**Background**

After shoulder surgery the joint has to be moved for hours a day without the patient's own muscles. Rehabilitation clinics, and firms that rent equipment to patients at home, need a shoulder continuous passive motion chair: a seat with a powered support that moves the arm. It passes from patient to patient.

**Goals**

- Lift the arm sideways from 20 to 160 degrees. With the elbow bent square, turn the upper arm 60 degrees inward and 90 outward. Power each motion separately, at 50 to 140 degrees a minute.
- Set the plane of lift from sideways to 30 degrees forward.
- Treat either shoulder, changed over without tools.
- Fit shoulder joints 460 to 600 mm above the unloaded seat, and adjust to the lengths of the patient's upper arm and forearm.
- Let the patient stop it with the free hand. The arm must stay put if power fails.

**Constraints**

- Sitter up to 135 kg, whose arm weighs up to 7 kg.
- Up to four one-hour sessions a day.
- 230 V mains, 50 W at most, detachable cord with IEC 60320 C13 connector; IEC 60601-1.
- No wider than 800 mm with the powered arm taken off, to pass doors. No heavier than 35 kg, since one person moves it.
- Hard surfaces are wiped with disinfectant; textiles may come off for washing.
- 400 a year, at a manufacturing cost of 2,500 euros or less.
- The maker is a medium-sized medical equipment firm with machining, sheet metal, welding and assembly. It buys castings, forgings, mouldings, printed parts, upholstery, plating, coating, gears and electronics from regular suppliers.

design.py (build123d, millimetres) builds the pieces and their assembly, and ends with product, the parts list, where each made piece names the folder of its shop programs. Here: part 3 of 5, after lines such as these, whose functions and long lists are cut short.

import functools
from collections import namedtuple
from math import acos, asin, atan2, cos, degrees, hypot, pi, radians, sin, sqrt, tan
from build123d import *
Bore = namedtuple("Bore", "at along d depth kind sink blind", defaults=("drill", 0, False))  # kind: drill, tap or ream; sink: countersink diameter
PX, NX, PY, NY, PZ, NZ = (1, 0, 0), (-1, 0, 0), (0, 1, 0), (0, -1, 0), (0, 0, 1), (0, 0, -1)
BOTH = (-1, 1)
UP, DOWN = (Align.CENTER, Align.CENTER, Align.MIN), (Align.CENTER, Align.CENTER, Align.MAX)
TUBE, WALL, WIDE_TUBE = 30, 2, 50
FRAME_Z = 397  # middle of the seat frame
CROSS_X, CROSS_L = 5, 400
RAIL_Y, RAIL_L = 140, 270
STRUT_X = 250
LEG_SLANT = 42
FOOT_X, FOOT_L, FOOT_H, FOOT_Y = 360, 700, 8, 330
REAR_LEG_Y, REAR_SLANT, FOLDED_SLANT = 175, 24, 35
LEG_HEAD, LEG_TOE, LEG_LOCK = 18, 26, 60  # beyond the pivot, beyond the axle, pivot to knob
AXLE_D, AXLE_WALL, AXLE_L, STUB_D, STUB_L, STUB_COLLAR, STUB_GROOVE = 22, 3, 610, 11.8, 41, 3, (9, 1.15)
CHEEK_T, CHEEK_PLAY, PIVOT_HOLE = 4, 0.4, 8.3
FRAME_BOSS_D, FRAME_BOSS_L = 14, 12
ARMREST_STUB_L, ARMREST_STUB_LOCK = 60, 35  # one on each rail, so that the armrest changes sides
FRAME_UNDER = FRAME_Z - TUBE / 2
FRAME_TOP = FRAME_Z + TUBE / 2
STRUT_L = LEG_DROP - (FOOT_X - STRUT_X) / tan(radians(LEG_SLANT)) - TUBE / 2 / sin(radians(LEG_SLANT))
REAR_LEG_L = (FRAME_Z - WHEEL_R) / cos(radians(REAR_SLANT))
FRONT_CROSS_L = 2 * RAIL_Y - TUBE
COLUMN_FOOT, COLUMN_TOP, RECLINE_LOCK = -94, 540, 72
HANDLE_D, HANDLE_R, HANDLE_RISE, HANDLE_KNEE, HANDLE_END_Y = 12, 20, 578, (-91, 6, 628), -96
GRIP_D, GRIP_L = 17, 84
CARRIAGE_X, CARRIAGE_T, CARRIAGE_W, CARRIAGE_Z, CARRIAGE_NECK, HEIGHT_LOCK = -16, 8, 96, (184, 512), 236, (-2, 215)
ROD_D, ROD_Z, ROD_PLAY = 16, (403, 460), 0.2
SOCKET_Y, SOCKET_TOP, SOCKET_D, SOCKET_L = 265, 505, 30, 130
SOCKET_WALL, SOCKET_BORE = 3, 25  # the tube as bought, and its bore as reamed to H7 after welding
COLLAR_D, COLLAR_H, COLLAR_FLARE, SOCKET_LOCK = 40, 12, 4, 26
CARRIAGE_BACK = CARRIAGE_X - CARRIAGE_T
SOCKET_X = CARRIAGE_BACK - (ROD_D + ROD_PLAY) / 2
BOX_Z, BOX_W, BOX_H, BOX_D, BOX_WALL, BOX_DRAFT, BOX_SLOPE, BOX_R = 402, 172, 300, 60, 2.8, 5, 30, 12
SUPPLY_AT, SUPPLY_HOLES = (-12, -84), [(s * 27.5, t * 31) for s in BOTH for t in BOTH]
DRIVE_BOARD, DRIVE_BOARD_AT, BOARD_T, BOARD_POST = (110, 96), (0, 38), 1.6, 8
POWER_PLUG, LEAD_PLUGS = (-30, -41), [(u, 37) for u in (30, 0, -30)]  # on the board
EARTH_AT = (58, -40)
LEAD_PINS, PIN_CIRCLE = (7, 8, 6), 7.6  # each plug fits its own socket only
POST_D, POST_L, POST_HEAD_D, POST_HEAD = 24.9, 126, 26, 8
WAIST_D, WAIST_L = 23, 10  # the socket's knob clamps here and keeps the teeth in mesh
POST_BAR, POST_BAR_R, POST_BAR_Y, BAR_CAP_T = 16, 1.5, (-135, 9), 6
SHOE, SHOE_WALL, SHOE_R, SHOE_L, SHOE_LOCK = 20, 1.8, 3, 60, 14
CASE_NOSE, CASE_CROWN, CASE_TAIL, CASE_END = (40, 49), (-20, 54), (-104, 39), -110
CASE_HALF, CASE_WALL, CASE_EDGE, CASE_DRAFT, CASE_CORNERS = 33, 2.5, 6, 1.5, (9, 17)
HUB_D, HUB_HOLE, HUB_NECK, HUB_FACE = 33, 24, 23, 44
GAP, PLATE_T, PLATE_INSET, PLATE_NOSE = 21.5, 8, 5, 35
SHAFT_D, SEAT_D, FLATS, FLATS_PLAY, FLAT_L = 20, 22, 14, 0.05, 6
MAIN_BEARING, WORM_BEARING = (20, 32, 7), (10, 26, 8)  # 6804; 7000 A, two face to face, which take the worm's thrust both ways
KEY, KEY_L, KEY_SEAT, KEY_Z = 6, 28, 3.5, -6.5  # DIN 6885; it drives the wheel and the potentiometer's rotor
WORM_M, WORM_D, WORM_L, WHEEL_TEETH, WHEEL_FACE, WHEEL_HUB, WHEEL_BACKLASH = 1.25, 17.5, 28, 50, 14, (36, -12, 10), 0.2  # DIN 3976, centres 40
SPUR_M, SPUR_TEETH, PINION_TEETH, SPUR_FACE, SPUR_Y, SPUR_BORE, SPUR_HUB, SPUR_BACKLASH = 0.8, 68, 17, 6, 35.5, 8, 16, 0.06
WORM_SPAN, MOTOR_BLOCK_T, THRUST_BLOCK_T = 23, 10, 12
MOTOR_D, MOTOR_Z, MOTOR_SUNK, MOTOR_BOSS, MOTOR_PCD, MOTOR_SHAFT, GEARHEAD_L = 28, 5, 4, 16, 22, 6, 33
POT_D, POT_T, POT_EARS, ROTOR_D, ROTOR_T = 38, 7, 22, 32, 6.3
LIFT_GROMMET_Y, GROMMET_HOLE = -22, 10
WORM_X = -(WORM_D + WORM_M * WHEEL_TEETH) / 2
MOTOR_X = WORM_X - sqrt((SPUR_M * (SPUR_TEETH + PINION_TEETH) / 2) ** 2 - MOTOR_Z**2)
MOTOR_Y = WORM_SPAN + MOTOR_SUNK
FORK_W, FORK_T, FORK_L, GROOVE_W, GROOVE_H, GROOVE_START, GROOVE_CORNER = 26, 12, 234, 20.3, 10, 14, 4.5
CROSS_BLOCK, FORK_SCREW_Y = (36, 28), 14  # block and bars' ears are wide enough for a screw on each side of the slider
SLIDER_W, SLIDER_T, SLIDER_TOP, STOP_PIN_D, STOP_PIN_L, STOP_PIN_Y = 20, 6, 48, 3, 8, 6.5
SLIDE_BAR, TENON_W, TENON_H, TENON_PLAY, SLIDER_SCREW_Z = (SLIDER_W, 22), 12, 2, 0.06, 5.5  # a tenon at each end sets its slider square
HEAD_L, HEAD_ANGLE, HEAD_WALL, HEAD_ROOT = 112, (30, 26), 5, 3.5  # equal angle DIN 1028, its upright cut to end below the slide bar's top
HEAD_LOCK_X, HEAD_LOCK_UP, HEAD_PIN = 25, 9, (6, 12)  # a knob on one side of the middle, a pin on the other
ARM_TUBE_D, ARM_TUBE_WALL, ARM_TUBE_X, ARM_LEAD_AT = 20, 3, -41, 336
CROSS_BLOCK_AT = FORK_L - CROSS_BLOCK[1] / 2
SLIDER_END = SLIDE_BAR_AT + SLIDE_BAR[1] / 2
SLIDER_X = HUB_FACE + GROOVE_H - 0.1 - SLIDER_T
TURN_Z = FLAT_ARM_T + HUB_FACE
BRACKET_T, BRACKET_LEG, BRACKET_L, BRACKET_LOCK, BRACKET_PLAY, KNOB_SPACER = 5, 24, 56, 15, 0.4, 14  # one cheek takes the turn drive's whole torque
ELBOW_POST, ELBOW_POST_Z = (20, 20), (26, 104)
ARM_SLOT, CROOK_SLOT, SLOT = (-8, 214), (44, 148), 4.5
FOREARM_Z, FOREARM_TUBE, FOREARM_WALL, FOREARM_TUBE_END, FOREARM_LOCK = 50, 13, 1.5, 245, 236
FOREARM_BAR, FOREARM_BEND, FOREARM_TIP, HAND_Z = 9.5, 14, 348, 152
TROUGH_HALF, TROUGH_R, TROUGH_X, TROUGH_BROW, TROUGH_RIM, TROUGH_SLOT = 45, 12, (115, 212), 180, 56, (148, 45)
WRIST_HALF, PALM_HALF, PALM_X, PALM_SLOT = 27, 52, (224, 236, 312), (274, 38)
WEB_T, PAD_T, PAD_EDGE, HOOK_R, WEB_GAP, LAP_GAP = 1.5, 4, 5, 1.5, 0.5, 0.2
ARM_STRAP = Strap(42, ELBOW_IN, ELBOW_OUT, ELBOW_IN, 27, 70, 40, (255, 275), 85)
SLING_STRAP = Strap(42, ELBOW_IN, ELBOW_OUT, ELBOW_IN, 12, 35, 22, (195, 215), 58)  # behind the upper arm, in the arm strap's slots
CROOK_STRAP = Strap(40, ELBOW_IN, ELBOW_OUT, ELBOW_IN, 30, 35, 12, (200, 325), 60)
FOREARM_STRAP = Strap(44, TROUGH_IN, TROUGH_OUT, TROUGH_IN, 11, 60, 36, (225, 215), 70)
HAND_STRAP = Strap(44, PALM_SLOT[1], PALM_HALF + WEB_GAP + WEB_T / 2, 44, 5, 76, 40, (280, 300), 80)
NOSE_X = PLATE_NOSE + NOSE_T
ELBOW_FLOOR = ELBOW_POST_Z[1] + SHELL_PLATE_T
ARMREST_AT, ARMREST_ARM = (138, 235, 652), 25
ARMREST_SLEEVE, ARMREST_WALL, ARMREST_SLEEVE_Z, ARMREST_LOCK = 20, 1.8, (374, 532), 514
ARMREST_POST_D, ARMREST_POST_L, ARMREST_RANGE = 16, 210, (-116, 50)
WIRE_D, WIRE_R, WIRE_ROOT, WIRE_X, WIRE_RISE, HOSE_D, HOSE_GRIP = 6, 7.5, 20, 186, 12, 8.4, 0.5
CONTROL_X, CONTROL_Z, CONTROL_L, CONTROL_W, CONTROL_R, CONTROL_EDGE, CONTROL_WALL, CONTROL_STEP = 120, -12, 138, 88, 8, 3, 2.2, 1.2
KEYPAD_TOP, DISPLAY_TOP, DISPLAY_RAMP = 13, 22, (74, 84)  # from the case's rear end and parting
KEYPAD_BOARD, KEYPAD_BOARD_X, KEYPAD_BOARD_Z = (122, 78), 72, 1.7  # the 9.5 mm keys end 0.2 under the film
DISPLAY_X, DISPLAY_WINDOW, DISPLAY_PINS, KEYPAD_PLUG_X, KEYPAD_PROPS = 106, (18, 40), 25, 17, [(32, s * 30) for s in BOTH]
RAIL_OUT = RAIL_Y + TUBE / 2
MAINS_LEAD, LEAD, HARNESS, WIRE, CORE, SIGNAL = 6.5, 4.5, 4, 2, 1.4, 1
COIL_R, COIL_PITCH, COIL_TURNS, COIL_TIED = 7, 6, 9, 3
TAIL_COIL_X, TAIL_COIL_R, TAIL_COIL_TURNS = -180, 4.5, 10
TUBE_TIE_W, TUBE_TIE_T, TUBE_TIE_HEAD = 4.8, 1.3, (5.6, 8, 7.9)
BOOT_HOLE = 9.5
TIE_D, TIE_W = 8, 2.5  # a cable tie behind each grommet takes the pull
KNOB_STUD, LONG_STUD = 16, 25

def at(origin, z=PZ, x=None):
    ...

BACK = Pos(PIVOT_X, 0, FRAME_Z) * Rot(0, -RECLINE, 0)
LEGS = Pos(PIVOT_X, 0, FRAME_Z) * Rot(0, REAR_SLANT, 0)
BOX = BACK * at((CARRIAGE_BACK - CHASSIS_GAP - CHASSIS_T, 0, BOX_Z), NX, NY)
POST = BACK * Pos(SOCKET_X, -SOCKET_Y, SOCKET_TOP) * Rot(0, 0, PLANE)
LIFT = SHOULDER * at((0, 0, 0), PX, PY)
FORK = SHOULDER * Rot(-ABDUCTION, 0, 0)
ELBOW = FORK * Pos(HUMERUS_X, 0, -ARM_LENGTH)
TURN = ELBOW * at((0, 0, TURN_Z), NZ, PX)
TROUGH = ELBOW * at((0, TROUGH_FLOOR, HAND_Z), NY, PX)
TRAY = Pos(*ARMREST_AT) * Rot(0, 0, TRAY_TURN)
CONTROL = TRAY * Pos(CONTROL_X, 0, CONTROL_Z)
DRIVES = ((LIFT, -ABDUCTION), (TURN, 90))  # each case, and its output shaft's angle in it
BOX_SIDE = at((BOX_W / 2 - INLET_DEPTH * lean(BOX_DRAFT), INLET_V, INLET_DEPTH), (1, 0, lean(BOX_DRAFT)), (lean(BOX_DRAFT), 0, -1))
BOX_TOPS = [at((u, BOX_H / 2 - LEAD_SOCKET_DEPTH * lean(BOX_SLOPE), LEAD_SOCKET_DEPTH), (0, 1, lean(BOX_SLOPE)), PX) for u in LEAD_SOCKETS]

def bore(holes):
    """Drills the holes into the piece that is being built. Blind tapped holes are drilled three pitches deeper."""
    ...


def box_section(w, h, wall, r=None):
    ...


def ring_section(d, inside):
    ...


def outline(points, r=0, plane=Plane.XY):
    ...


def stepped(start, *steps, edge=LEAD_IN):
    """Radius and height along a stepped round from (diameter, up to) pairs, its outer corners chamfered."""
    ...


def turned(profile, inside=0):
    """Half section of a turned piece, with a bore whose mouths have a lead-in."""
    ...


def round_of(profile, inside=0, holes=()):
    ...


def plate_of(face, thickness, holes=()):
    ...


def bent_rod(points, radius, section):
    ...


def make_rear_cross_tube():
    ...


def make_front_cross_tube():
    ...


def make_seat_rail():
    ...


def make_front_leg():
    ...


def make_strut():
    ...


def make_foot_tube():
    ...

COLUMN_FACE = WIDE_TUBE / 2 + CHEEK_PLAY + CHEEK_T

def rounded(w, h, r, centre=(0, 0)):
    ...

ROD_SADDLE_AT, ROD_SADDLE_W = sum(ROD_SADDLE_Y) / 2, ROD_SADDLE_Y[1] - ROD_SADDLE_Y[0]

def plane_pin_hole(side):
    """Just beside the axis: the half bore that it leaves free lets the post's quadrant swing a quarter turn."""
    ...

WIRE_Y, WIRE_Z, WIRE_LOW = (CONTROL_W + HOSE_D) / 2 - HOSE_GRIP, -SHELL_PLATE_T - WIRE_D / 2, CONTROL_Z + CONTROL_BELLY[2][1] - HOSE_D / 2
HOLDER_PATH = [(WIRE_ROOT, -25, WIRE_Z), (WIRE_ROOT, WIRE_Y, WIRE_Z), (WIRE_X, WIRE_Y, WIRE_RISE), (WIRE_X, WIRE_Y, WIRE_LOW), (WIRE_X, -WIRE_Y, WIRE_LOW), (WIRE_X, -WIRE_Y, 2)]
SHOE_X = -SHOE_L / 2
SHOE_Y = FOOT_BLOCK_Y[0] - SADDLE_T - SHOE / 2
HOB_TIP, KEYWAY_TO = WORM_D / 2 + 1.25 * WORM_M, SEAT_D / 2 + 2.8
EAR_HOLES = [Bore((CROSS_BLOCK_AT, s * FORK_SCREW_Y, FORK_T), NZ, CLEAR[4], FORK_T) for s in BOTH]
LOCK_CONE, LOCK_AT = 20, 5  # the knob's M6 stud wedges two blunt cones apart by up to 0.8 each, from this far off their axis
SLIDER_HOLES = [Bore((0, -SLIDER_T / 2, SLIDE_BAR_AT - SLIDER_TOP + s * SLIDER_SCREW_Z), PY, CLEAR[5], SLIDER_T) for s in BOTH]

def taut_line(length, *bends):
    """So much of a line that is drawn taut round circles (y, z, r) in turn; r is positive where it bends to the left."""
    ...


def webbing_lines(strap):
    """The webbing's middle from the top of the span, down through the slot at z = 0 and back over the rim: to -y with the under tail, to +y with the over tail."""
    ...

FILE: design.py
def pad_lines(strap):
    hook, inside, (y, z) = HOOK_R + WEB_T / 2, (WEB_T + PAD_T) / 2, (strap.bulge - strap.radius, strap.height - strap.radius)
    return [taut_line(strap.pad, (0, strap.height - inside, 0), (s * y, z, s * (inside - strap.radius)), (s * (strap.slot + hook), hook, s * (hook + inside))) for s in BOTH]


def band_of(lines, width, thickness):
    with BuildPart() as band:
        for line in lines:
            with BuildSketch(Plane(line[0] @ 0, x_dir=PX, z_dir=line[0] % 0)):
                Rectangle(width, thickness)
            sweep(path=Wire(line))
    return band.part


def strap_of(strap):
    return band_of(webbing_lines(strap), strap.width, WEB_T)


def pad_of(strap):
    return band_of(pad_lines(strap), strap.width + 2 * PAD_EDGE, PAD_T)


def make_arm_strap():
    return strap_of(ARM_STRAP)


def make_arm_pad():
    return pad_of(ARM_STRAP)


def make_sling_strap():
    return strap_of(SLING_STRAP)


def make_sling_pad():
    return pad_of(SLING_STRAP)


def make_crook_strap():
    return strap_of(CROOK_STRAP)


def make_crook_pad():
    return pad_of(CROOK_STRAP)


def make_forearm_strap():
    return strap_of(FOREARM_STRAP)


def make_forearm_pad():
    return pad_of(FOREARM_STRAP)


def make_hand_strap():
    return strap_of(HAND_STRAP)


def make_hand_pad():
    return pad_of(HAND_STRAP)


# ---------------------------------------------------------------- catalogue units
CASTOR_D = 100  # diameter over the tread
CASTOR_W = 32  # tread width
CASTOR_HUB = 40  # hub length, between the fork's cheeks
CASTOR_BORE = 12  # bore for the axle
CASTOR_ROLLERS = 0  # rollers, 0 for a plain bush
CASTOR_SEAT = 20  # bearing's outside diameter
CASTOR_BOSS = 30  # hub diameter
CASTOR_RIM = 79  # diameter under the tread
CASTOR_WALL = 3.8  # thickness of web, ribs and rim
CASTOR_RIBS = 6  # ribs a side


def make_castor_centre():
    inside = CASTOR_RIM / 2 - CASTOR_WALL
    with BuildPart() as centre:
        with Locations((0, 0, CASTOR_HUB / 2)):
            Cylinder(CASTOR_RIM / 2, CASTOR_W)
            Cylinder(inside, CASTOR_W, mode=Mode.SUBTRACT)
            Cylinder(inside + 0.1, CASTOR_WALL)  # web
            with PolarLocations((inside + CASTOR_BOSS / 2) / 2, CASTOR_RIBS):
                Box(inside - CASTOR_BOSS / 2 + 2, CASTOR_WALL * 0.8, CASTOR_W * 0.75)
            Cylinder(CASTOR_BOSS / 2, CASTOR_HUB)
            Cylinder(CASTOR_SEAT / 2, CASTOR_HUB, mode=Mode.SUBTRACT)
    return centre.part


def make_castor_tread():
    with BuildPart() as tread:
        with Locations((0, 0, CASTOR_HUB / 2)):
            Cylinder(CASTOR_D / 2, CASTOR_W)
            fillet(tread.edges(), CASTOR_W * 0.16)
            Cylinder(CASTOR_RIM / 2, CASTOR_W, mode=Mode.SUBTRACT)
    return tread.part


def make_castor_bearing():
    deep = 1.5 if CASTOR_ROLLERS else 0  # the rollers' ends show in a groove
    middle, r = (CASTOR_SEAT + CASTOR_BORE) / 4, (CASTOR_SEAT - CASTOR_BORE) / 4 - 0.6
    with BuildPart() as bearing:
        with Locations((0, 0, CASTOR_HUB / 2)):
            Cylinder(CASTOR_SEAT / 2, CASTOR_HUB)
            if CASTOR_ROLLERS:
                Cylinder(middle + r, CASTOR_HUB, mode=Mode.SUBTRACT)
                Cylinder(middle + r, CASTOR_HUB - 2 * deep)
                with PolarLocations(middle, CASTOR_ROLLERS):
                    Cylinder(r, CASTOR_HUB - 1)
            Cylinder(CASTOR_BORE / 2, CASTOR_HUB, mode=Mode.SUBTRACT)
    return bearing.part


SUPPLY_L = 99  # length
SUPPLY_W = 82  # width
SUPPLY_H = 30  # height
SUPPLY_THREAD = 3  # thread of the holes in the base
SUPPLY_SCREW_IN = 3  # how deep a screw may enter the base
SUPPLY_ENDS = 5  # screw terminals
SUPPLY_PITCH = 9.5  # terminals, centre to centre
SUPPLY_STEP = 17  # length of the terminals' end
SUPPLY_VENTS = [8, 8]  # ventilation holes along and across
SUPPLY_VENT_X = -8.5  # middle of the ventilation holes
SUPPLY_FAN = []  # fan diameter; none if it cools by itself


def make_supply_supply():
    edge = SUPPLY_L / 2 - SUPPLY_STEP  # the cover ends here, the terminals begin
    side = -SUPPLY_W / 2 + 3 + SUPPLY_ENDS * SUPPLY_PITCH / 2  # middle of the terminals
    low = Align.CENTER, Align.CENTER, Align.MIN
    with BuildPart() as supply:
        with Locations((-SUPPLY_STEP / 2, 0, 0)):
            Box(SUPPLY_L - SUPPLY_STEP, SUPPLY_W, SUPPLY_H, align=low)
        Box(SUPPLY_L, SUPPLY_W, 1.5, align=low)
        with Locations((edge + SUPPLY_STEP / 2 - 1, side, 0)):
            Box(SUPPLY_STEP - 2, SUPPLY_ENDS * SUPPLY_PITCH + 1.5, SUPPLY_H - 13, align=low)
        with Locations(*[(edge + SUPPLY_STEP / 2 - 1, side + (k - SUPPLY_ENDS / 2) * SUPPLY_PITCH, 0) for k in range(SUPPLY_ENDS + 1)]):
            Box(SUPPLY_STEP - 2, 1.5, SUPPLY_H - 5, align=low)
        with Locations(*[(edge + SUPPLY_STEP / 2, side + (k + 0.5 - SUPPLY_ENDS / 2) * SUPPLY_PITCH, SUPPLY_H - 13) for k in range(SUPPLY_ENDS)]):
            Cylinder(SUPPLY_PITCH * 0.35, 2.5, align=low)  # terminal screws
        with Locations(*[(edge + SUPPLY_STEP / 2, side + (k + 0.5 - SUPPLY_ENDS / 2) * SUPPLY_PITCH, SUPPLY_H - 10.5) for k in range(SUPPLY_ENDS)]):
            Box(SUPPLY_PITCH * 0.6, 1, 1.6, mode=Mode.SUBTRACT)
        with Locations(Location((edge, SUPPLY_W / 2 - 5, SUPPLY_H / 2), (0, 90, 0))):
            Cylinder(2.5, 4, align=low)  # trims the output voltage
        with Locations((SUPPLY_VENT_X, 0, SUPPLY_H)):
            with GridLocations(8, 8, *SUPPLY_VENTS):
                Cylinder(2.5, 2, mode=Mode.SUBTRACT)
        for fan in SUPPLY_FAN:
            with BuildSketch(Plane.XY.offset(SUPPLY_H)):
                with Locations((-SUPPLY_L / 2 + fan / 2 + 8, 0)):
                    for r in (1, 0.78, 0.56):
                        Circle(r * fan / 2)
                        Circle(r * fan / 2 - 4, mode=Mode.SUBTRACT)
                    Rectangle(fan, 3, mode=Mode.SUBTRACT)
                    Rectangle(3, fan, mode=Mode.SUBTRACT)
            extrude(amount=-1, mode=Mode.SUBTRACT)
        with Locations(*[(x, y, 0) for x, y in SUPPLY_HOLES]):
            Cylinder(SUPPLY_THREAD / 2, SUPPLY_SCREW_IN, align=low, mode=Mode.SUBTRACT)
    return supply.part


def make_supply_terminal_cover():
    edge = SUPPLY_L / 2 - SUPPLY_STEP
    with BuildPart() as cover:
        with Locations((edge + 0.3, -SUPPLY_W / 2 + 3 + SUPPLY_ENDS * SUPPLY_PITCH / 2, SUPPLY_H - 0.5)):
            Box(SUPPLY_STEP - 0.3, SUPPLY_ENDS * SUPPLY_PITCH + 1.5, 1.2, align=(Align.MIN, Align.CENTER, Align.MAX))
        with Locations((SUPPLY_L / 2, -SUPPLY_W / 2 + 3 + SUPPLY_ENDS * SUPPLY_PITCH / 2, SUPPLY_H - 0.5)):
            Box(1.2, SUPPLY_ENDS * SUPPLY_PITCH + 1.5, 7, align=(Align.MAX, Align.CENTER, Align.MAX))
    return cover.part


MAINS_W = 50  # overall width
MAINS_H = 51.5  # overall height
MAINS_CORE = 31  # width of the flange without its screw lugs
MAINS_T = 3  # flange thickness
MAINS_CUT_W = 27.5  # cut-out width
MAINS_CUT_H = 47.5  # cut-out height
MAINS_CUT_R = 2  # largest corner radius of the cut-out
MAINS_SCREWS = [-20, 20]  # screws from the middle, along x; none if it snaps in
MAINS_SCREW = 3.4  # screw hole, countersunk for M3
MAINS_CLIPS = []  # sides with a snap, -1 and 1; none if it is screwed
MAINS_PANEL = 5  # panel thickness (snap-in: exact, screwed: the most)
MAINS_INLET_Y = -13.5  # middle of the inlet from the middle of the cut-out
MAINS_FUSE_Y = [0.3]  # middle of the fuse drawer; none without a fuse
MAINS_SWITCH_Y = 14  # middle of the switch
MAINS_TILT = 9  # the rocker's tilt to either side
MAINS_BEHIND = 24  # depth of the body behind the panel's outside
MAINS_TAB = 4.8  # tab width, 0.8 thick
MAINS_TAB_L = 8  # tab length


def make_mains_inlet():
    floor = MAINS_T - 16.5  # the pins stand on it
    with BuildPart() as inlet:
        with BuildSketch():
            RectangleRounded(MAINS_CORE, MAINS_H, 2)
            for x in MAINS_SCREWS:
                with Locations((x, 0)):
                    Circle(MAINS_W / 2 - abs(x))
            make_hull()
        extrude(amount=MAINS_T)
        with BuildSketch():
            RectangleRounded(MAINS_CUT_W - 0.4, MAINS_CUT_H - 0.4, MAINS_CUT_R + 0.3)
        extrude(amount=-MAINS_BEHIND)
        with BuildSketch(Plane.XY.offset(MAINS_T)):
            with Locations((0, MAINS_INLET_Y)):
                Polygon((-12.3, -8.3), (12.3, -8.3), (12.3, 3.3), (7.3, 8.3), (-7.3, 8.3), (-12.3, 3.3), align=None)
        extrude(amount=-16.5, mode=Mode.SUBTRACT)
        with Locations((-7, MAINS_INLET_Y - 2, floor - 0.5), (7, MAINS_INLET_Y - 2, floor - 0.5), (0, MAINS_INLET_Y + 2, floor - 0.5)):
            Box(2, 4, 15.5, align=(Align.CENTER, Align.CENTER, Align.MIN))
        with Locations((-7, MAINS_INLET_Y - 2, -MAINS_BEHIND), (7, MAINS_INLET_Y - 2, -MAINS_BEHIND), (0, MAINS_INLET_Y + 2, -MAINS_BEHIND), *[(x, MAINS_SWITCH_Y + y, -MAINS_BEHIND) for x in (-4, 4) for y in (-3.5, 3.5)]):
            Box(0.8, MAINS_TAB, 2 * MAINS_TAB_L)
        with Locations((0, MAINS_SWITCH_Y, MAINS_T)):
            Box(19.2, 13, 18, mode=Mode.SUBTRACT)  # the rocker's well
        for x in MAINS_SCREWS:
            with Locations((x, 0, MAINS_T)):
                CounterSinkHole(MAINS_SCREW / 2, 3.2)
        for side in MAINS_CLIPS:  # snaps that spring out behind the panel
            with BuildSketch(Plane.XZ):
                Polygon((side * (MAINS_CUT_W / 2 - 0.5), -MAINS_PANEL - 0.1), (side * (MAINS_CUT_W / 2 + 1), -MAINS_PANEL - 0.1), (side * (MAINS_CUT_W / 2 - 0.5), -MAINS_PANEL - 7), align=None)
            extrude(amount=4, both=True)
        for y in MAINS_FUSE_Y:
            with BuildSketch(Plane.XY.offset(MAINS_T)):
                with Locations((0, y)):
                    Rectangle(24, 8)
                    Rectangle(23, 7, mode=Mode.SUBTRACT)
                with Locations((0, y - 3)):
                    Rectangle(7, 2)  # notch to pull the drawer out
            extrude(amount=-1.5, mode=Mode.SUBTRACT)
    return inlet.part


def make_mains_rocker():
    with BuildPart() as rocker:
        with BuildSketch(Plane.XZ):
            Polygon((-8.8, 3.2), (0, 1.8), (8.8, 3.2), (8.2, -3), (-8.2, -3), align=None)
        extrude(amount=6.3, both=True)
    return rocker.part.moved(Location((0, MAINS_SWITCH_Y, MAINS_T - 1), (0, -MAINS_TILT, 0)))


GAS_L = 485  # length extended, between the eyes' middles
GAS_STROKE = 200  # stroke
GAS_ROD = 8  # rod diameter
GAS_TUBE = 18  # tube diameter
GAS_BODY = 242  # tube length
GAS_PIN = 8.1  # hole in the eye
GAS_EYE = 16  # eye's outer diameter
GAS_T = 10  # eye's thickness
GAS_END = 20  # eye's middle to its shoulder


def gas_spring_eye(x, way):
    with BuildPart() as eye:  # a flat eye at x, its neck pointing along way
        Cylinder(GAS_EYE / 2, GAS_T)
        with Locations((way * (GAS_END - 3) / 2, 0, 0)):
            Box(GAS_END - 3, 0.8 * GAS_EYE, GAS_T)
        with Locations(Location((way * (GAS_END - 1.5), 0, 0), (0, 90, 0))):
            Cylinder(0.45 * GAS_EYE, 3)  # the round shoulder
        Cylinder(GAS_PIN / 2, GAS_T, mode=Mode.SUBTRACT)
    return eye.part.moved(Location((x, 0, 0)))


def make_gas_spring_tube():
    with BuildPart() as tube:
        with Locations(Location((GAS_END, 0, 0), (0, 90, 0))):
            Cylinder(GAS_TUBE / 2, GAS_BODY, align=(Align.CENTER, Align.CENTER, Align.MIN))
        fillet(tube.faces().sort_by(Axis.X)[0].edges(), 0.2 * GAS_TUBE)
        fillet(tube.faces().sort_by(Axis.X)[-1].edges(), 0.1 * GAS_TUBE)
        with Locations(Location((GAS_END + GAS_BODY - 0.6 * GAS_TUBE, 0, 0), (0, 90, 0))):
            Torus(GAS_TUBE / 2 + 0.6, 1.2, mode=Mode.SUBTRACT)  # the groove rolled in to hold the rod's guide
        with Locations(Location((GAS_END + GAS_BODY, 0, 0), (0, 90, 0))):
            Cylinder(GAS_ROD / 2 + 0.1, GAS_BODY - 6, align=(Align.CENTER, Align.CENTER, Align.MAX), mode=Mode.SUBTRACT)
        add(gas_spring_eye(0, 1))
    return tube.part


def make_gas_spring_rod():
    with BuildPart() as rod:
        with Locations(Location((GAS_L - GAS_END, 0, 0), (0, 90, 0))):
            Cylinder(GAS_ROD / 2, GAS_L - 2 * GAS_END - 8 - GAS_STROKE, align=(Align.CENTER, Align.CENTER, Align.MAX))  # its inner end stops short of the tube's end when pushed in
        add(gas_spring_eye(GAS_L, -1))
    return rod.part

TEE_NUT_M = 6  # thread, coarse
TEE_NUT_H = 9  # height over all, flange included
TEE_NUT_FLANGE = 19  # flange diameter
TEE_NUT_T = 1.3  # sheet thickness, which the flange stands proud
TEE_NUT_BARREL = 7.7  # barrel diameter
TEE_NUT_NOTCH = (4, 6)  # where a prong is cut out of the flange


def make_tee_nut():
    """Its four prongs, which bury themselves in the plywood, are left out"""
    r = TEE_NUT_FLANGE / 2
    with BuildPart() as nut:
        with BuildSketch():
            Circle(r)
            with PolarLocations(0, 4):
                Polygon((r - TEE_NUT_NOTCH[0], 0), (r + 1.5, 0), (r, TEE_NUT_NOTCH[1]), align=None, mode=Mode.SUBTRACT)
        extrude(amount=TEE_NUT_T)
        with Locations((0, 0, TEE_NUT_T)):
            Cylinder(TEE_NUT_BARREL / 2, TEE_NUT_H, align=DOWN)
        Cylinder(TEE_NUT_M / 2, 3 * TEE_NUT_H, mode=Mode.SUBTRACT)  # the thread, at its major diameter
    return nut.part


# ---------------------------------------------------------------- standard parts and bought units
HEADS = {"ISO4762": {4: (7, 4), 5: (8.5, 5), 6: (10, 6), 8: (13, 8)}, "ISO7380": {3: (5.7, 1.65), 4: (7.6, 2.2), 5: (9.5, 2.75), 6: (10.5, 3.3), 8: (14, 4.4)}, "TAPPING": {2.9: (5.5, 2.4)}}


@functools.cache
def screw(standard, d, length):
    r = d / 2
    if standard == "ISO10642":
        head, top = [(r, -0.62 * d), (1.12 * d, 0)], 0
    elif standard == "ISO4026":
        head, top = [(r, 0)], 0
    else:
        across, top = HEADS[standard][d]
        crown = [(across / 2, top - 0.1 * d), (across / 2 - 0.1 * d, top)] if standard == "ISO4762" else [(across / 2, 0.15 * top), (0.43 * across, 0.55 * top), (0.24 * across, top)]
        head = [(r, 0), (across / 2, 0), *crown]
    with BuildPart() as piece:
        revolve(turned([(r - 0.1 * d, -length), (r, 0.1 * d - length), *head]), Axis.Z)
        with BuildSketch(Plane.XY.offset(top)):
            RegularPolygon(d * (0.4 if standard == "ISO4762" else 0.27), 6, major_radius=False)
        extrude(amount=-0.4 * d, mode=Mode.SUBTRACT)
    return piece.part


@functools.cache
def hexagon(flats, height, d):
    """A nut or a standoff."""
    with BuildPart() as piece:
        with BuildSketch():
            RegularPolygon(flats / 2, 6, major_radius=False)
            Circle(d / 2, mode=Mode.SUBTRACT)
        extrude(amount=height)
    return piece.part


def lock_nut():
    with BuildPart() as nut:
        add(hexagon(13, 6.8, 8))
        extrude(Plane.XY.offset(6.8) * ring_section(12, 8), 2.4)
    return nut.part


@functools.cache
def ring(d, inside, height):
    """A washer, sleeve or pin."""
    return plate_of(ring_section(d, inside), height)


@functools.cache
def bearing_ring(size, inner):
    inside, outside, width = size
    split_d = inside + 0.32 * (outside - inside)
    return round_of(stepped(0, (split_d if inner else outside, width), edge=0.3), inside if inner else split_d + 0.2)


@functools.cache
def worm_bearing_ring(inner):
    """The balls are drawn as one bead on the inner ring"""
    with BuildPart() as race:
        add(bearing_ring(WORM_BEARING, inner))
        with Locations((0, 0, WORM_BEARING[2] / 2)):
            Torus(sum(WORM_BEARING[:2]) / 4 - 0.5, 2.4 if inner else 2.45, mode=Mode.ADD if inner else Mode.SUBTRACT)
    return race.part


@functools.cache
def e_clip(groove, outside, thickness):
    with BuildPart() as clip:
        extrude(ring_section(outside, groove), thickness)
        Box(outside, 0.84 * groove, 3 * thickness, align=(Align.MIN, Align.CENTER, Align.CENTER), mode=Mode.SUBTRACT)
    return clip.part


@functools.cache
def star_knob(d, thread, stud):
    """DIN 6336 with a stud."""
    height, hub, end = 0.65 * d, 0.31 * d, 0.6
    with BuildPart() as knob:
        with BuildSketch(Plane.XY.offset(hub)) as star:
            Circle(d / 2)
            with PolarLocations(d * 0.58, 7):
                Circle(d * 0.15, mode=Mode.SUBTRACT)
            fillet(star.vertices(), d * 0.06)
        extrude(amount=height - hub)
        with Locations((0, 0, height - d * 0.9)):
            Sphere(d * 0.9, mode=Mode.INTERSECT)
        revolve(turned([(thread / 2 - end, -stud), (thread / 2, end - stud), (thread / 2, 0), (thread, 0), (thread, hub)]), Axis.Z)
    return knob.part


@functools.cache
def tube_plug(w, h, wall=WALL):
    """Its ribs are drawn as one skirt"""
    with BuildPart() as plug:
        extrude(rounded(w, h, 2 * wall), 4)
        fillet(plug.edges().group_by(Axis.Z)[-1], 1.6)
        extrude(box_section(w - 2 * wall, h - 2 * wall, 1.6, wall), -12)
    return plug.part


def make_holder_hose():
    """Silicone hose, stretched over the holder's bow."""
    return bent_rod([(WIRE_X, WIRE_Y, 1), *HOLDER_PATH[3:]], WIRE_R, ring_section(HOSE_D, WIRE_D - 0.3))


def make_rubber_foot():
    return round_of([(10.5, -FOOT_H), (12.5, 0)])


def make_handle_grip():
    with BuildPart() as grip:
        Cylinder(GRIP_D / 2, GRIP_L, align=UP)
        fillet(grip.edges().group_by(Axis.Z)[0], 4)
        bore([Bore((0, 0, GRIP_L), NZ, HANDLE_D - 0.4, GRIP_L - 4)])
    return grip.part


@functools.cache
def gearmotor(can):
    """A 28 mm planetary gearmotor with a pulse encoder; its socket looks toward +y."""
    with BuildPart() as motor:
        revolve(turned(stepped(-GEARHEAD_L - can, (MOTOR_D - 0.3, -GEARHEAD_L), (MOTOR_D, 0), (MOTOR_BOSS, 2), edge=0.3)), Axis.Z)
        with Locations((0, MOTOR_D / 2 + 1, MOTOR_PLUG_Z)):
            Box(15, 6, 5)
        with PolarLocations(MOTOR_PCD / 2, 4, start_angle=45):
            Cylinder(1.5, 5, align=DOWN, mode=Mode.SUBTRACT)
        Cylinder(MOTOR_SHAFT / 2 + 0.1, 10, mode=Mode.SUBTRACT)
    return motor.part


MOTOR_PLUG_Z = -45


def make_motor_shaft():
    with BuildPart() as shaft:
        revolve(turned(stepped(-5, (MOTOR_SHAFT, 14), edge=0.4)), Axis.Z)
        with Locations((MOTOR_SHAFT - 0.5, 0, 10)):
            Box(MOTOR_SHAFT, MOTOR_SHAFT, 12, mode=Mode.SUBTRACT)
    return shaft.part


def make_potentiometer():
    """Hollow-shaft potentiometer with two ears and a three-pin socket."""
    with BuildPart() as pot:
        Cylinder(POT_D / 2, POT_T, align=UP)
        with BuildSketch():
            SlotCenterToCenter(2 * POT_EARS, 8, rotation=90)
        extrude(amount=2.5)
        with Locations((POT_D / 2 + 1, 0, POT_T / 2)):
            Box(6, 9, 5)
        bore([Bore((0, 0, 0), PZ, ROTOR_D + 0.2, POT_T), *(Bore((0, s * POT_EARS, 0), PZ, 3.2, 3) for s in BOTH)])
    return pot.part


def make_potentiometer_rotor():
    """The wiper is in the middle of its 340 degrees when the keyway points at the ear on -y. Both axes stay within 90 degrees of that, for either arm."""
    with BuildPart() as rotor:
        revolve(turned(stepped(0, (ROTOR_D, ROTOR_T), edge=0), SEAT_D + 0.1), Axis.Z)
        Box(KEYWAY_TO, KEY, ROTOR_T, align=(Align.MIN, Align.CENTER, Align.MIN), mode=Mode.SUBTRACT)
    return rotor.part


def make_key():
    with BuildPart() as key:
        with BuildSketch(Plane.YZ):
            SlotOverall(KEY_L, KEY, rotation=90)
        extrude(amount=KEY)
    return key.part


def make_grommet():
    return round_of(stepped(-CASE_WALL - 1.5, (14, -CASE_WALL), (GROMMET_HOLE, 0), (14, 2)), 6)


BOOT_L = 18
BOOT = [(BOOT_HOLE / 2 + 0.25, -3.6), (BOOT_HOLE / 2 + 0.25, 0), (7, 0), (7, 5), (5, BOOT_L)]


def make_tube_tie():
    """Drawn tight round the arm tube and three turns of the coiled lead."""
    with BuildSketch() as held:
        Circle(ARM_TUBE_D / 2)
        with Locations(*[(s * COIL_PITCH, (ARM_TUBE_D + LEAD) / 2) for s in BOTH]):
            Circle(LEAD / 2)
        make_hull()
    with BuildPart() as tie:
        extrude(offset(held.sketch, TUBE_TIE_T, mode=Mode.PRIVATE) - held.sketch, TUBE_TIE_W / 2, both=True)
        with Locations((-ARM_TUBE_D / 2 - TUBE_TIE_T / 2, 0, 0)):
            Box(*TUBE_TIE_HEAD, align=(Align.MAX, Align.CENTER, Align.CENTER))
    return tie.part


def make_control_boot():
    """With an inner flange, which the two halves of the case shut in."""
    return round_of([(6, -5), (6, BOOT[0][1]), *BOOT], LEAD + 0.5)


def contacts(pins):
    """GX16: one in the middle, the others round it."""
    return [(0, 0), *((place.position.X, place.position.Y) for place in PolarLocations(PIN_CIRCLE / 2, pins - 1).local_locations)]


def panel_socket(pins):
    with BuildPart() as socket:
        revolve(turned(stepped(-7.5, (16, -2.5), (19, 0), (16, 11.5), edge=0.3)), Axis.Z)
        bore([Bore((0, 0, 11.5), NZ, 13.2, 10.5)])
        with Locations(*[(x, y, -12) for x, y in contacts(pins)]):
            Cylinder(0.5, 20, align=UP)  # from solder cup to pin
    return socket.part


def lead_plug(pins):
    with BuildPart() as plug:
        revolve(turned([(9.5, 5), (9.5, 15), (8.5, 15), (8.5, 29), (5.5, 32), (4.5, 40)]), Axis.Z)
        bore([Bore((0, 0, 5), PZ, 16, 6.8), Bore((0, 0, 40), NZ, 6, 10)])
        extrude(Plane.XY.offset(2) * ring_section(12.8, 0), 10)
        bore([Bore((x, y, 2), PZ, 1.1, 7) for x, y in contacts(pins)])
    return plug.part


def make_cord_connector():
    """IEC 60320 C13."""
    with BuildPart() as connector:
        extrude(outline([(-12, -8), (12, -8), (12, 3.2), (7.2, 8), (-7.2, 8), (-12, 3.2)]), -16)
        with Locations((-7, -2, -16), (7, -2, -16), (0, 2, -16)):
            Box(1.94, 4.05, 15, align=UP, mode=Mode.SUBTRACT)  # the contacts grip the pins
        loft([Plane.XY.offset(z) * rounded(w, h, 4) for z, w, h in ((0, 27, 19), (20, 25, 18), (42, 10, 10))], ruled=True)
    return connector.part


def make_mains_plug():
    """CEE 7/7, along z."""
    with BuildPart() as plug:
        revolve(turned([(5, -42), (7, -26), (MAINS_PLUG_R, -16), (MAINS_PLUG_R, 0)]), Axis.Z)
        with Locations((-9.5, 0, 0), (9.5, 0, 0)):
            Cylinder(2.4, 19, align=UP)
    return plug.part


MAINS_PLUG_R = 18.5


def make_display():
    """Character display, 8 x 2, on its pin header."""
    height = DISPLAY_TOP - CONTROL_WALL - KEYPAD_BOARD_Z - BOARD_T - 0.3
    with BuildPart() as display:
        with Locations((0, 0, height)):
            Box(DISPLAY_WINDOW[0] + 6, DISPLAY_WINDOW[1] + 5, 6, align=DOWN)
        with Locations((0, 0, height - 6)):
            Box(32, 56, BOARD_T, align=DOWN)
        for s, size in ((1, (18, 5)), (-1, (5, 2.5))):
            with Locations((0, s * DISPLAY_PINS, 0)):
                Box(*size, height - 6 - BOARD_T, align=UP)
    return display.part


# ---------------------------------------------------------------- where the copies stand
def tip_on(frame, point, way, stud=KNOB_STUD):
    """A knob whose stud's tip bears on that point."""
    return frame * at(point, way) * Pos(0, 0, stud)


def sides(case):
    return case, case * Rot(180, 0, 0)


def mesh(case, angle):
    """Worm and motor shaft, turned so that their teeth mesh with a wheel at that angle."""
    blocks, worm = case * Rot(-90, 0, 0), WHEEL_TEETH * angle
    line = degrees(atan2(-MOTOR_Z, MOTOR_X - WORM_X))
    pinion = line + 180 + 180 / PINION_TEETH - (worm - line) * SPUR_TEETH / PINION_TEETH
    return blocks * Pos(WORM_X, 0, 0) * Rot(0, 0, worm), blocks * Pos(MOTOR_X, -MOTOR_Z, MOTOR_Y) * Rot(0, 0, pinion)


CASES = [case for case, _ in DRIVES]
HALVES = [half for case in CASES for half in sides(case)]
BLOCKS = [case * Rot(-90, 0, 0) for case in CASES]
SHAFTS = [case * Rot(0, 0, angle) for case, angle in DRIVES]
WORMS, MOTOR_SHAFTS = zip(*(mesh(*drive) for drive in DRIVES))
MOTORS = [blocks * Pos(MOTOR_X, -MOTOR_Z, MOTOR_Y) for blocks in BLOCKS]
PINIONS = [shaft * Pos(0, 0, SPUR_Y - MOTOR_Y) for shaft in MOTOR_SHAFTS]
MAIN_BEARINGS = [half * Pos(0, 0, GAP) for half in HALVES]
WORM_BEARINGS = [blocks * Pos(WORM_X, 0, z) for blocks in BLOCKS for z in (WORM_SPAN, -WORM_SPAN - WORM_BEARING[2])]
POTS = [LIFT * Pos(0, 0, -GAP), TURN * Pos(0, 0, -GAP) * Rot(0, 0, 180)]
GROMMETS = [LIFT * at((CASE_NOSE[0], LIFT_GROMMET_Y, 0), PX), TURN * at((CASE_END, 0, 0), NX)]
LEG_FACE = REAR_LEG_Y + TUBE / 2 + CHEEK_PLAY + CHEEK_T
AXLES = [LEGS * at((0, s * AXLE_L / 2, -REAR_LEG_L), (0, s, 0)) for s in BOTH]
WHEELS = [axle * Pos(0, 0, STUB_COLLAR + 0.5) for axle in AXLES]
SOCKETS = [BACK * Pos(SOCKET_X, s * SOCKET_Y, SOCKET_TOP) for s in BOTH]
ROD_SADDLES = [BACK * at((CARRIAGE_BACK, s * ROD_SADDLE_AT + ROD_SADDLE_W / 2, 0), NY, PX) for s in BOTH]
LEAD_PORTS = [BOX * top * Pos(0, 0, -BOX_WALL) for top in BOX_TOPS]
BAR_END = POST * at((0, POST_BAR_Y[0], POST_HEAD + POST_BAR / 2), NY, PX)
CROSS_PLATE = FORK * at((0, CROSS_BLOCK[0] / 2, -CROSS_BLOCK_AT), PY, PX)
ARMREST_STUBS = [at((ARMREST_AT[0], s * RAIL_OUT, FRAME_Z), (0, s, 0), PZ) for s in BOTH]
SEAT = Pos(0, 0, FRAME_TOP)
SUPPLY = BOX * Pos(*SUPPLY_AT, 0) * Rot(0, 0, 90)
NOSE = ELBOW * at((PLATE_NOSE, 0, TURN_Z), PX, PY)
ELBOW_SHELL = ELBOW * Pos(0, 0, ELBOW_FLOOR)
STRAPS = {
    "Crook": ELBOW * at((CROOK_SLOT[0], 0, CROOK_SLOT[1]), PZ, NX),
    "Sling": ELBOW * at((ARM_SLOT[0] - SLOT / 2, 0, ARM_SLOT[1]), NX, NZ),
    "Arm": ELBOW * at((ARM_SLOT[0] + SLOT / 2, 0, ARM_SLOT[1]), PX, PZ),
    "Forearm": TROUGH * Pos(TROUGH_SLOT[0], 0, TROUGH_SLOT[1]),
    "Hand": TROUGH * Pos(PALM_SLOT[0], 0, -WEB_T / 2 - WEB_GAP),
}
CONTROL_BOOT = CONTROL * at((0, 0, 0), NX)
ARMREST_LOCK_AT = (ARMREST_AT[0], ARMREST_AT[1], ARMREST_LOCK)
TUBE_PLUGS = [
    *(at((CROSS_X + TUBE / 2 + RAIL_L, s * RAIL_Y, FRAME_Z), PX, PY) for s in BOTH),
    *(at((CROSS_X, s * CROSS_L / 2, FRAME_Z), (0, s, 0), PX) for s in BOTH),
    *(LEGS * at((0, s * REAR_LEG_Y, z), way, PX) for z, way in ((LEG_HEAD, PZ), (-REAR_LEG_L - LEG_TOE, NZ)) for s in BOTH),
    ARMREST_STUBS[0] * Pos(0, 0, ARMREST_STUB_L),  # changes places with the armrest
]
WIDE_PLUGS = [at((FOOT_X, s * FOOT_L / 2, FOOT_H + TUBE / 2), (0, s, 0), PX) for s in BOTH]
COLUMN_PLUGS = [BACK * at((0, 0, COLUMN_FOOT), NZ, PY), BACK * at((0, 0, COLUMN_TOP), PZ, PY)]
END_WASHER, SHAFT_WASHER = (18, 6.4, 1.6), (17, 6.4, 3)
HAND_WASHER = ELBOW * at((FOREARM_TIP + FOREARM_BAR / 2, 0, HAND_Z), PX)
KNOB_BOSSES = [
    Pos(*ARMREST_LOCK_AT) * at((ARMREST_POST_D / 2 + 0.5, 0, 0), PX),
    LIFT * at((SHOE_X + SHOE_LOCK, SHOE_Y - POST_BAR / 2 - 0.5, 0), NY),
    ELBOW * at((FOREARM_LOCK, 0, FOREARM_Z - FOREARM_TUBE / 2), NZ),
]
KNOBS = [
    tip_on(Pos(*ARMREST_LOCK_AT), (ARMREST_POST_D / 2, 0, 0), PX),
    tip_on(BACK, (-TUBE / 2, *HEIGHT_LOCK), NX),
    tip_on(LIFT, (SHOE_X + SHOE_LOCK, SHOE_Y - POST_BAR / 2, 0), NY),
    tip_on(FORK, (0, 0.6 - LOCK_AT, -CROSS_BLOCK_AT), NY),
    HAND_WASHER * Pos(0, 0, END_WASHER[2]),
    *(tip_on(BACK, (SOCKET_X, s * ROD_SADDLE_AT, ROD_Z[0] - ROD_D / 2), NZ) for s in BOTH),
]
SOCKET_BOSSES = [socket * at((-SOCKET_BORE / 2 - 0.3, 0, -SOCKET_LOCK), NX) for socket in SOCKETS]
SOCKET_KNOBS = [tip_on(SOCKETS[0], (-WAIST_D / 2, 0, -SOCKET_LOCK), NX), SOCKET_BOSSES[1] * Pos(0, 0, FRAME_BOSS_L)]  # the spare socket's knob is run home
PLANE_PINS = [socket * Pos(0, 0, -SOCKET_L) * at(*plane_pin_hole(s)[:2]) for s, socket in zip(BOTH, SOCKETS)]
ELBOW_LOCK = ELBOW * at((NOSE_X + BRACKET_LOCK, -ELBOW_POST[1] / 2 - BRACKET_T, TURN_Z), NY)
TIES = [*(grommet * Pos(0, 0, -CASE_WALL - 1.5 - TIE_W) for grommet in GROMMETS), CONTROL_BOOT * Pos(0, 0, -5 - TIE_W)]
HEAD_LOCKS = [FORK * at((s * HEAD_LOCK_X, -SLIDE_BAR[0] / 2 - HEAD_WALL, HEAD_LOCK_UP - SLIDER_END), NY) for s in BOTH]
SMALL_KNOBS = [HEAD_LOCKS[0], tip_on(ELBOW, (FOREARM_LOCK, 0, FOREARM_Z - FOREARM_BAR / 2), NZ)]
MAINS_PLUG = at((-300, -230, MAINS_PLUG_R), PY, PZ)
CHEEK_KNOBS = [*(LEGS * at((0, s * LEG_FACE, -LEG_LOCK), (0, s, 0)) for s in BOTH), BACK * at((0, -COLUMN_FACE, -RECLINE_LOCK), NY)]
FRAME_KNOBS = [*CHEEK_KNOBS, tip_on(ARMREST_STUBS[1], (-ARMREST_ARM / 2, 0, ARMREST_STUB_LOCK), NX)]
FRAME_BOSSES = [
    *(knob * Pos(0, 0, -CHEEK_T - CHEEK_PLAY - FRAME_BOSS_L) for knob in CHEEK_KNOBS),
    *(stub * at((WALL - 0.2 - TUBE / 2, 0, ARMREST_STUB_LOCK), NX) for stub in ARMREST_STUBS),
]
FORK_ENDS = [FORK * at((s * (HUB_FACE + FORK_T), 0, 0), (s, 0, 0), NZ) for s in BOTH]
FORK_SCREWS = [end * Pos(*hole.at[:2], 0) for end in FORK_ENDS for hole in EAR_HOLES]
SLIDERS = [FORK * at((s * (SLIDER_X + SLIDER_T / 2), 0, -SLIDER_TOP), NZ, (0, s, 0)) for s in BOTH]
SLIDER_SCREWS = [slider * at((0, SLIDER_T / 2, hole.at[2]), PY) for slider in SLIDERS for hole in SLIDER_HOLES]


def point(frame, p=(0, 0, 0)):
    return [round(v, 3) for v in (frame * Pos(*p)).position]


def way(frame, v=PZ):
    return [round(v, 6) for v in (frame * Pos(*v)).position - frame.position]


def named(piece, *numbers):
    return [f"{piece}-{n}" for n in numbers or (1,)]


def first(piece, count, start=0):
    return named(piece, *range(start + 1, start + count + 1))


def ones(pieces, n=1):
    return [f"{piece}-{n}" for piece in pieces.split(", ")]


def put(copies, frame=Pos(), v=PZ, travel=60):
    return {"put": ones(copies) if isinstance(copies, str) and copies[0] != "@" else [copies] if isinstance(copies, str) else copies, "from": way(frame, v), "travel": travel}


def each(piece, places, numbers, travel=40):
    """Copies that go in along their own axes."""
    return [put(named(piece, n), places[n - 1], PZ, travel) for n in numbers]


def group(name, start, *steps):
    return {"group": name, "steps": [{"put": ones(start) if isinstance(start, str) else start}, *steps]}


def drive_steps(k):
    """Building drive k up to its hub collars."""
    n, case, (front, rear) = k + 1, CASES[k], (2 * k + 1, 2 * k + 2)
    name, shaft, motor = (("lift", "Lift shaft", "Lift motor"), ("turn", "Turn shaft", "Turn motor"))[k]
    rings = lambda piece, m: ones(f"{piece} outer ring, {piece} inner ring", m)
    return [
        group(f"{name} output", shaft, put(named("Key", n), SHAFTS[k], PX), put(named("Worm wheel", n), case, NZ, 80), put(rings("Main bearing", front), case)),
        group(f"{name} motor", [f"{motor}-1", f"{motor} shaft-1"], put(named("Pinion", n), case, PY), put(named("Set screw", n), PINIONS[k], PX, 20)),
        group(
            f"{name} worm", named("Worm", n), put(rings("Worm bearing", front), case, PY), put(rings("Worm bearing", rear), case, NY), put(named("Worm shim", n), case, NY), put(named("Thrust block", n), case, NY),
            put(named("Motor block", n), case, PY), put(f"@{name} motor", case, NY, 110), put(first("Motor screw", 4, 4 * k), case, PY), put(named("Spur gear", n), case, PY), put(named("Spring pin", n), WORMS[k], PX),
        ),
    ], [
        # While the shaft is pressed into the rear bearing, a sleeve backs its inner ring through the plate's opening; the key's end enters the rotor's keyway
        put(rings("Main bearing", rear), case), put(ones("Potentiometer, Potentiometer rotor", n), case), put(first("Potentiometer screw", 2, 2 * k), case), put(f"@{name} output", case, PZ, 100),
        {"put": [f"@{name} worm"], "path": [way(case, (-4, 0, 0)), way(case, (0, 0, 90))]}, put(first("Plate spacer", 3, 1) if k else ones("Plate spacer, Foot block"), case), put(named("Front side plate", n), case),
        *(step for half, s in ((0, PZ), (1, NZ)) for step in (
            put(first("Dowel", 2, 4 * k + 2 * half), case, s), put(first("Block screw", 4, 8 * k + 4 * half), case, s), put(first("Plate screw", 3, 6 * k + 3 * half), case, s))),
        *([] if k else [put("Motor cap", case, NY)]),
        put(f"{name.title()} rear cover", case, NZ), put(named("Grommet", n), case), {"put": named("Cable tie", n), "in_place": "tied"}, put(f"{name.title()} front cover", case),
        *(step for m, s in ((front, PZ), (rear, NZ)) for step in (put(named("Face overlay", m), case, s), put(first("Cover screw", 4, 4 * m - 4), case, s))),
        *(put(named("Hub collar", m), case, s) for m, s in ((front, PZ), (rear, NZ)) if m < 4),
    ]


def fork_side(n):
    """Fork bar n with its slider laid in and kept."""
    inward = (PX, NX)[n - 1]
    return [
        group(f"slider {n}", named("Slider", n), put(named("Stop pin", n), FORK, inward, 20)),
        group(f"fork side {n}", named("Fork bar", n), put(f"@slider {n}", FORK, inward), put(named("Keeper pin", n), FORK, NY)),
    ]


def drive_copies(k):
    """What stands still in drive k, what turns with its output, with its worm and with its motor."""
    n = k + 1
    still = ones("Front side plate, Rear side plate, Motor block, Thrust block, Worm shim, Potentiometer, Grommet, Cable tie", n)
    for piece, count in (("Main bearing outer ring", 2), ("Worm bearing outer ring", 2), ("Face overlay", 2), ("Cover screw", 8), ("Block screw", 8), ("Plate screw", 6), ("Dowel", 4), ("Motor screw", 4), ("Potentiometer screw", 2)):
        still += first(piece, count, count * k)
    output = ones("Worm wheel, Key, Potentiometer rotor", n) + first("Main bearing inner ring", 2, 2 * k)
    return still, output, ones("Worm, Spur gear, Spring pin", n) + first("Worm bearing inner ring", 2, 2 * k), ones("Pinion, Set screw", n) + named(("Lift motor shaft", "Turn motor shaft")[k])


def cable(d, *stops, finish="black rubber"):
    """Each stop: body, frame, point, direction."""
    return {"d": d, "finish": finish, "through": [[body, point(frame, p), way(frame, Vector(v).normalized())] for body, frame, p, v in stops]}


def coil(body, frame, r, turns):
    """A coiled length of lead along x, from its side at -y; it ends heading that way."""
    return [(body, frame, (k * COIL_PITCH / 4, -r * cos(k * pi / 2), r * sin(k * pi / 2)), (COIL_PITCH / (2 * pi * r), sin(k * pi / 2), cos(k * pi / 2))) for k in range(4 * turns)]


def wiring():
    side, tabs = BOX * BOX_SIDE, -MAINS_BEHIND - MAINS_TAB_L
    box = lambda p, v: ("carriage", BOX, p, v)
    tab = lambda x, y, v=NZ: ("carriage", side, (x, y, tabs), v)
    pole = lambda k, v=NX: ("carriage", SUPPLY, (SUPPLY_L / 2 - 5, -SUPPLY_W / 2 + 3 + (k + 0.5) * SUPPLY_PITCH, SUPPLY_H - 11.5), v)  # L, N, earth, 0 V, 24 V
    board = lambda p, du, dv, v: box((DRIVE_BOARD_AT[0] + p[0] + du, DRIVE_BOARD_AT[1] + p[1] + dv, BOARD_POST + BOARD_T + 3.5), v)
    plug = lambda k: ("carriage", BOX * BOX_TOPS[k], (0, 0, 32), PZ)
    stud = lambda dv, v: box((EARTH_AT[0], EARTH_AT[1] + dv, 2), v)
    motor, three = ((-1, "black"), (0, "red"), (1, "grey")), ((-1, "black"), (0, "yellow"), (1, "red"))
    elbow_coil = coil("upper arm", FORK * Pos(ARM_TUBE_X - COIL_TIED * COIL_PITCH, (ARM_TUBE_D + LEAD) / 2 + COIL_R, -ARM_LEAD_AT), COIL_R, COIL_TURNS)
    tail_coil = coil("armrest", TRAY * Pos(TAIL_COIL_X - TAIL_COIL_TURNS * COIL_PITCH, -6, -20), TAIL_COIL_R, TAIL_COIL_TURNS)
    wires = [
        (MAINS_LEAD, "black", ("carriage", side, (0, MAINS_INLET_Y, MAINS_T + 42), PZ), ("carriage", side, (0, MAINS_INLET_Y - 70, 105), NY), ("frame", Pos(), (-265, -330, 150), (-0.3, -0.2, -1)),
         ("frame", MAINS_PLUG, (-12, 0, -110), (-0.1, 0, 1)), ("frame", MAINS_PLUG, (0, 0, -42), PZ)),
        *((WIRE, colour, tab(s * 7, MAINS_INLET_Y - 2), ("carriage", side, (s * 6, -2.5, tabs - 11), PY), tab(s * 4, MAINS_SWITCH_Y - 3.5, PZ)) for s, colour in zip(BOTH, ("brown", "blue"))),
        *((WIRE, colour, tab(s * 4, MAINS_SWITCH_Y + 3.5), box((40, -42, 20 - 4 * s), PY), box((31 - 5 * k, -26 + 4 * k, 19 - 3 * s), NX), pole(k)) for k, (s, colour) in enumerate(zip(BOTH, ("brown", "blue")))),
        (WIRE, "green", tab(0, MAINS_INLET_Y + 2), box((44, -80, 12), (0, 0.6, -1)), box((52, -60, 3), PY), stud(-3.5, PY)),
        (WIRE, "green", stud(3.5, PY), box((46, -28, 6), (-1, 0.3, 0.3)), box((14, -19, 11), (-1, 0, 0.3)), pole(2)),
        *((WIRE, colour, pole(3 + k, PX), board(POWER_PLUG, 2.5 - 5 * k, -4, PY)) for k, colour in enumerate(("black", "red"))),
        *((HARNESS, "grey", board(at_, 0, 9, PY), ("carriage", BOX * top, (0, 0, -BOX_WALL - 11), PZ)) for at_, top in zip(LEAD_PLUGS, BOX_TOPS)),
        (LEAD, "black", plug(0), ("carriage", BACK, (-140, -100, 560), (-0.1, -0.3, -1)), ("carriage", BACK, (-135, -165, 400), NY), ("carriage", BACK, (-95, -215, 510), (0.4, 0, 1)),
         ("lift drive", GROMMETS[0], (0, 0, 22), NZ), ("lift drive", GROMMETS[0], (0, 0, -7), NZ)),
        *((CORE, colour, ("lift drive", GROMMETS[0], (0, 0, -6.5), NZ), ("lift drive", LIFT, (28.5, -26 + s * 1.5, -7), (-0.3, -0.2, -1)), ("lift drive", LIFT, (19, -26 + s * 1.5, -13.5), NX),
           ("lift drive", LIFT, (-30, -18 + s * 1.5, -14), NX),
           ("lift drive", MOTORS[0], (7.5, MOTOR_D / 2 + 2, MOTOR_PLUG_Z + s * 1.5), NX)) for s, colour in motor),
        *((SIGNAL, colour, ("lift drive", GROMMETS[0], (0, 0, -6.5), NZ), ("lift drive", LIFT, (29 + s * 1.1, -15, -11), (0, 1, -0.7)), ("lift drive", POTS[0], (POT_D / 2 + 4, s * 2.5, POT_T / 2), NX)) for s, colour in three),
        (LEAD, "black", plug(1), ("carriage", BACK, (-150, -80, 590), (-0.3, -1, -0.6)), ("carriage", BACK, (-150, -300, 270), (0, -1, -0.6)),
         ("upper arm", FORK, (ARM_TUBE_X - 45, 30, -ARM_LEAD_AT - 40), (0.5, -0.6, 0.6)), *elbow_coil, ("elbow", GROMMETS[1], (0, 0, 3), NZ), ("elbow", GROMMETS[1], (0, 0, -7), NZ)),
        *((CORE, colour, ("elbow", GROMMETS[1], (0, 0, -6.5), NZ), ("elbow", TURN, (-93 - s * 1.5, -10, -7), (0.4, -1, -0.5)), ("elbow", MOTORS[1], (-7.5, MOTOR_D / 2 + 2, MOTOR_PLUG_Z + s * 1.5), PX)) for s, colour in motor),
        *((SIGNAL, colour, ("elbow", GROMMETS[1], (0, 0, -6.5), NZ), ("elbow", TURN, (-72, -s * 1.1, -15), PX), ("elbow", POTS[1], (POT_D / 2 + 4, s * 2.5, POT_T / 2), NX)) for s, colour in three),
        (LEAD, "black", plug(2), ("carriage", BACK, (-135, 90, 590), (0, 1, -0.5)), ("carriage", BACK, (-130, 230, 380), (0, 0.4, -1)), ("armrest", TRAY, (-262, -8, -22), (1, 0, -0.3)), *tail_coil,
         ("armrest", TRAY, (-150, -14, -24), PX), ("armrest", TRAY, (0, -14, -24), PX), ("armrest", CONTROL_BOOT, (0, 0, BOOT_L + 4), NZ), ("armrest", CONTROL, (KEYPAD_PLUG_X - 5, 0, -1.2), PX)),
    ]
    return [cable(d, *stops, finish=f"{colour} plastic") for d, colour, *stops in wires]


def made(material, finish, names):
    return {name: {"folder": name.lower().replace(" ", "_"), "material": material, "finish": finish} for name in names.split(", ")}

def unit(bought, material, finish, grams, *threads):
    piece = {"bought": bought, "material": material, "finish": finish, "grams": grams}
    return piece | {"threads": [dict(zip(("male", "d", "pitch", "from", "to"), t)) for t in threads]} if threads else piece


if __name__ == "__main__":
    assembly = Compound(children=[
        at((CROSS_X, -CROSS_L / 2, FRAME_Z), PY, PZ) * make_rear_cross_tube(),  # Rear cross tube-1
        at((STRUT_X, -FRONT_CROSS_L / 2, FRAME_Z), PY, PZ) * make_front_cross_tube(),  # Front cross tube-1
        *[at((CROSS_X + TUBE / 2, s * RAIL_Y, FRAME_Z), PX, PY) * make_seat_rail() for s in BOTH],  # Seat rail
        *[Pos(FOOT_X, s * RAIL_Y, FOOT_H + TUBE) * Rot(0, -LEG_SLANT, 0) * make_front_leg() for s in BOTH],  # Front leg
        *[Pos(STRUT_X, s * RAIL_Y, FRAME_UNDER - STRUT_L) * make_strut() for s in BOTH],  # Strut
        at((FOOT_X, -FOOT_L / 2, FOOT_H + TUBE / 2), PY, PX) * make_foot_tube(),  # Foot tube-1
        *[Pos(FOOT_X, s * FOOT_Y, FOOT_H) * make_rubber_foot() for s in BOTH],  # Rubber foot
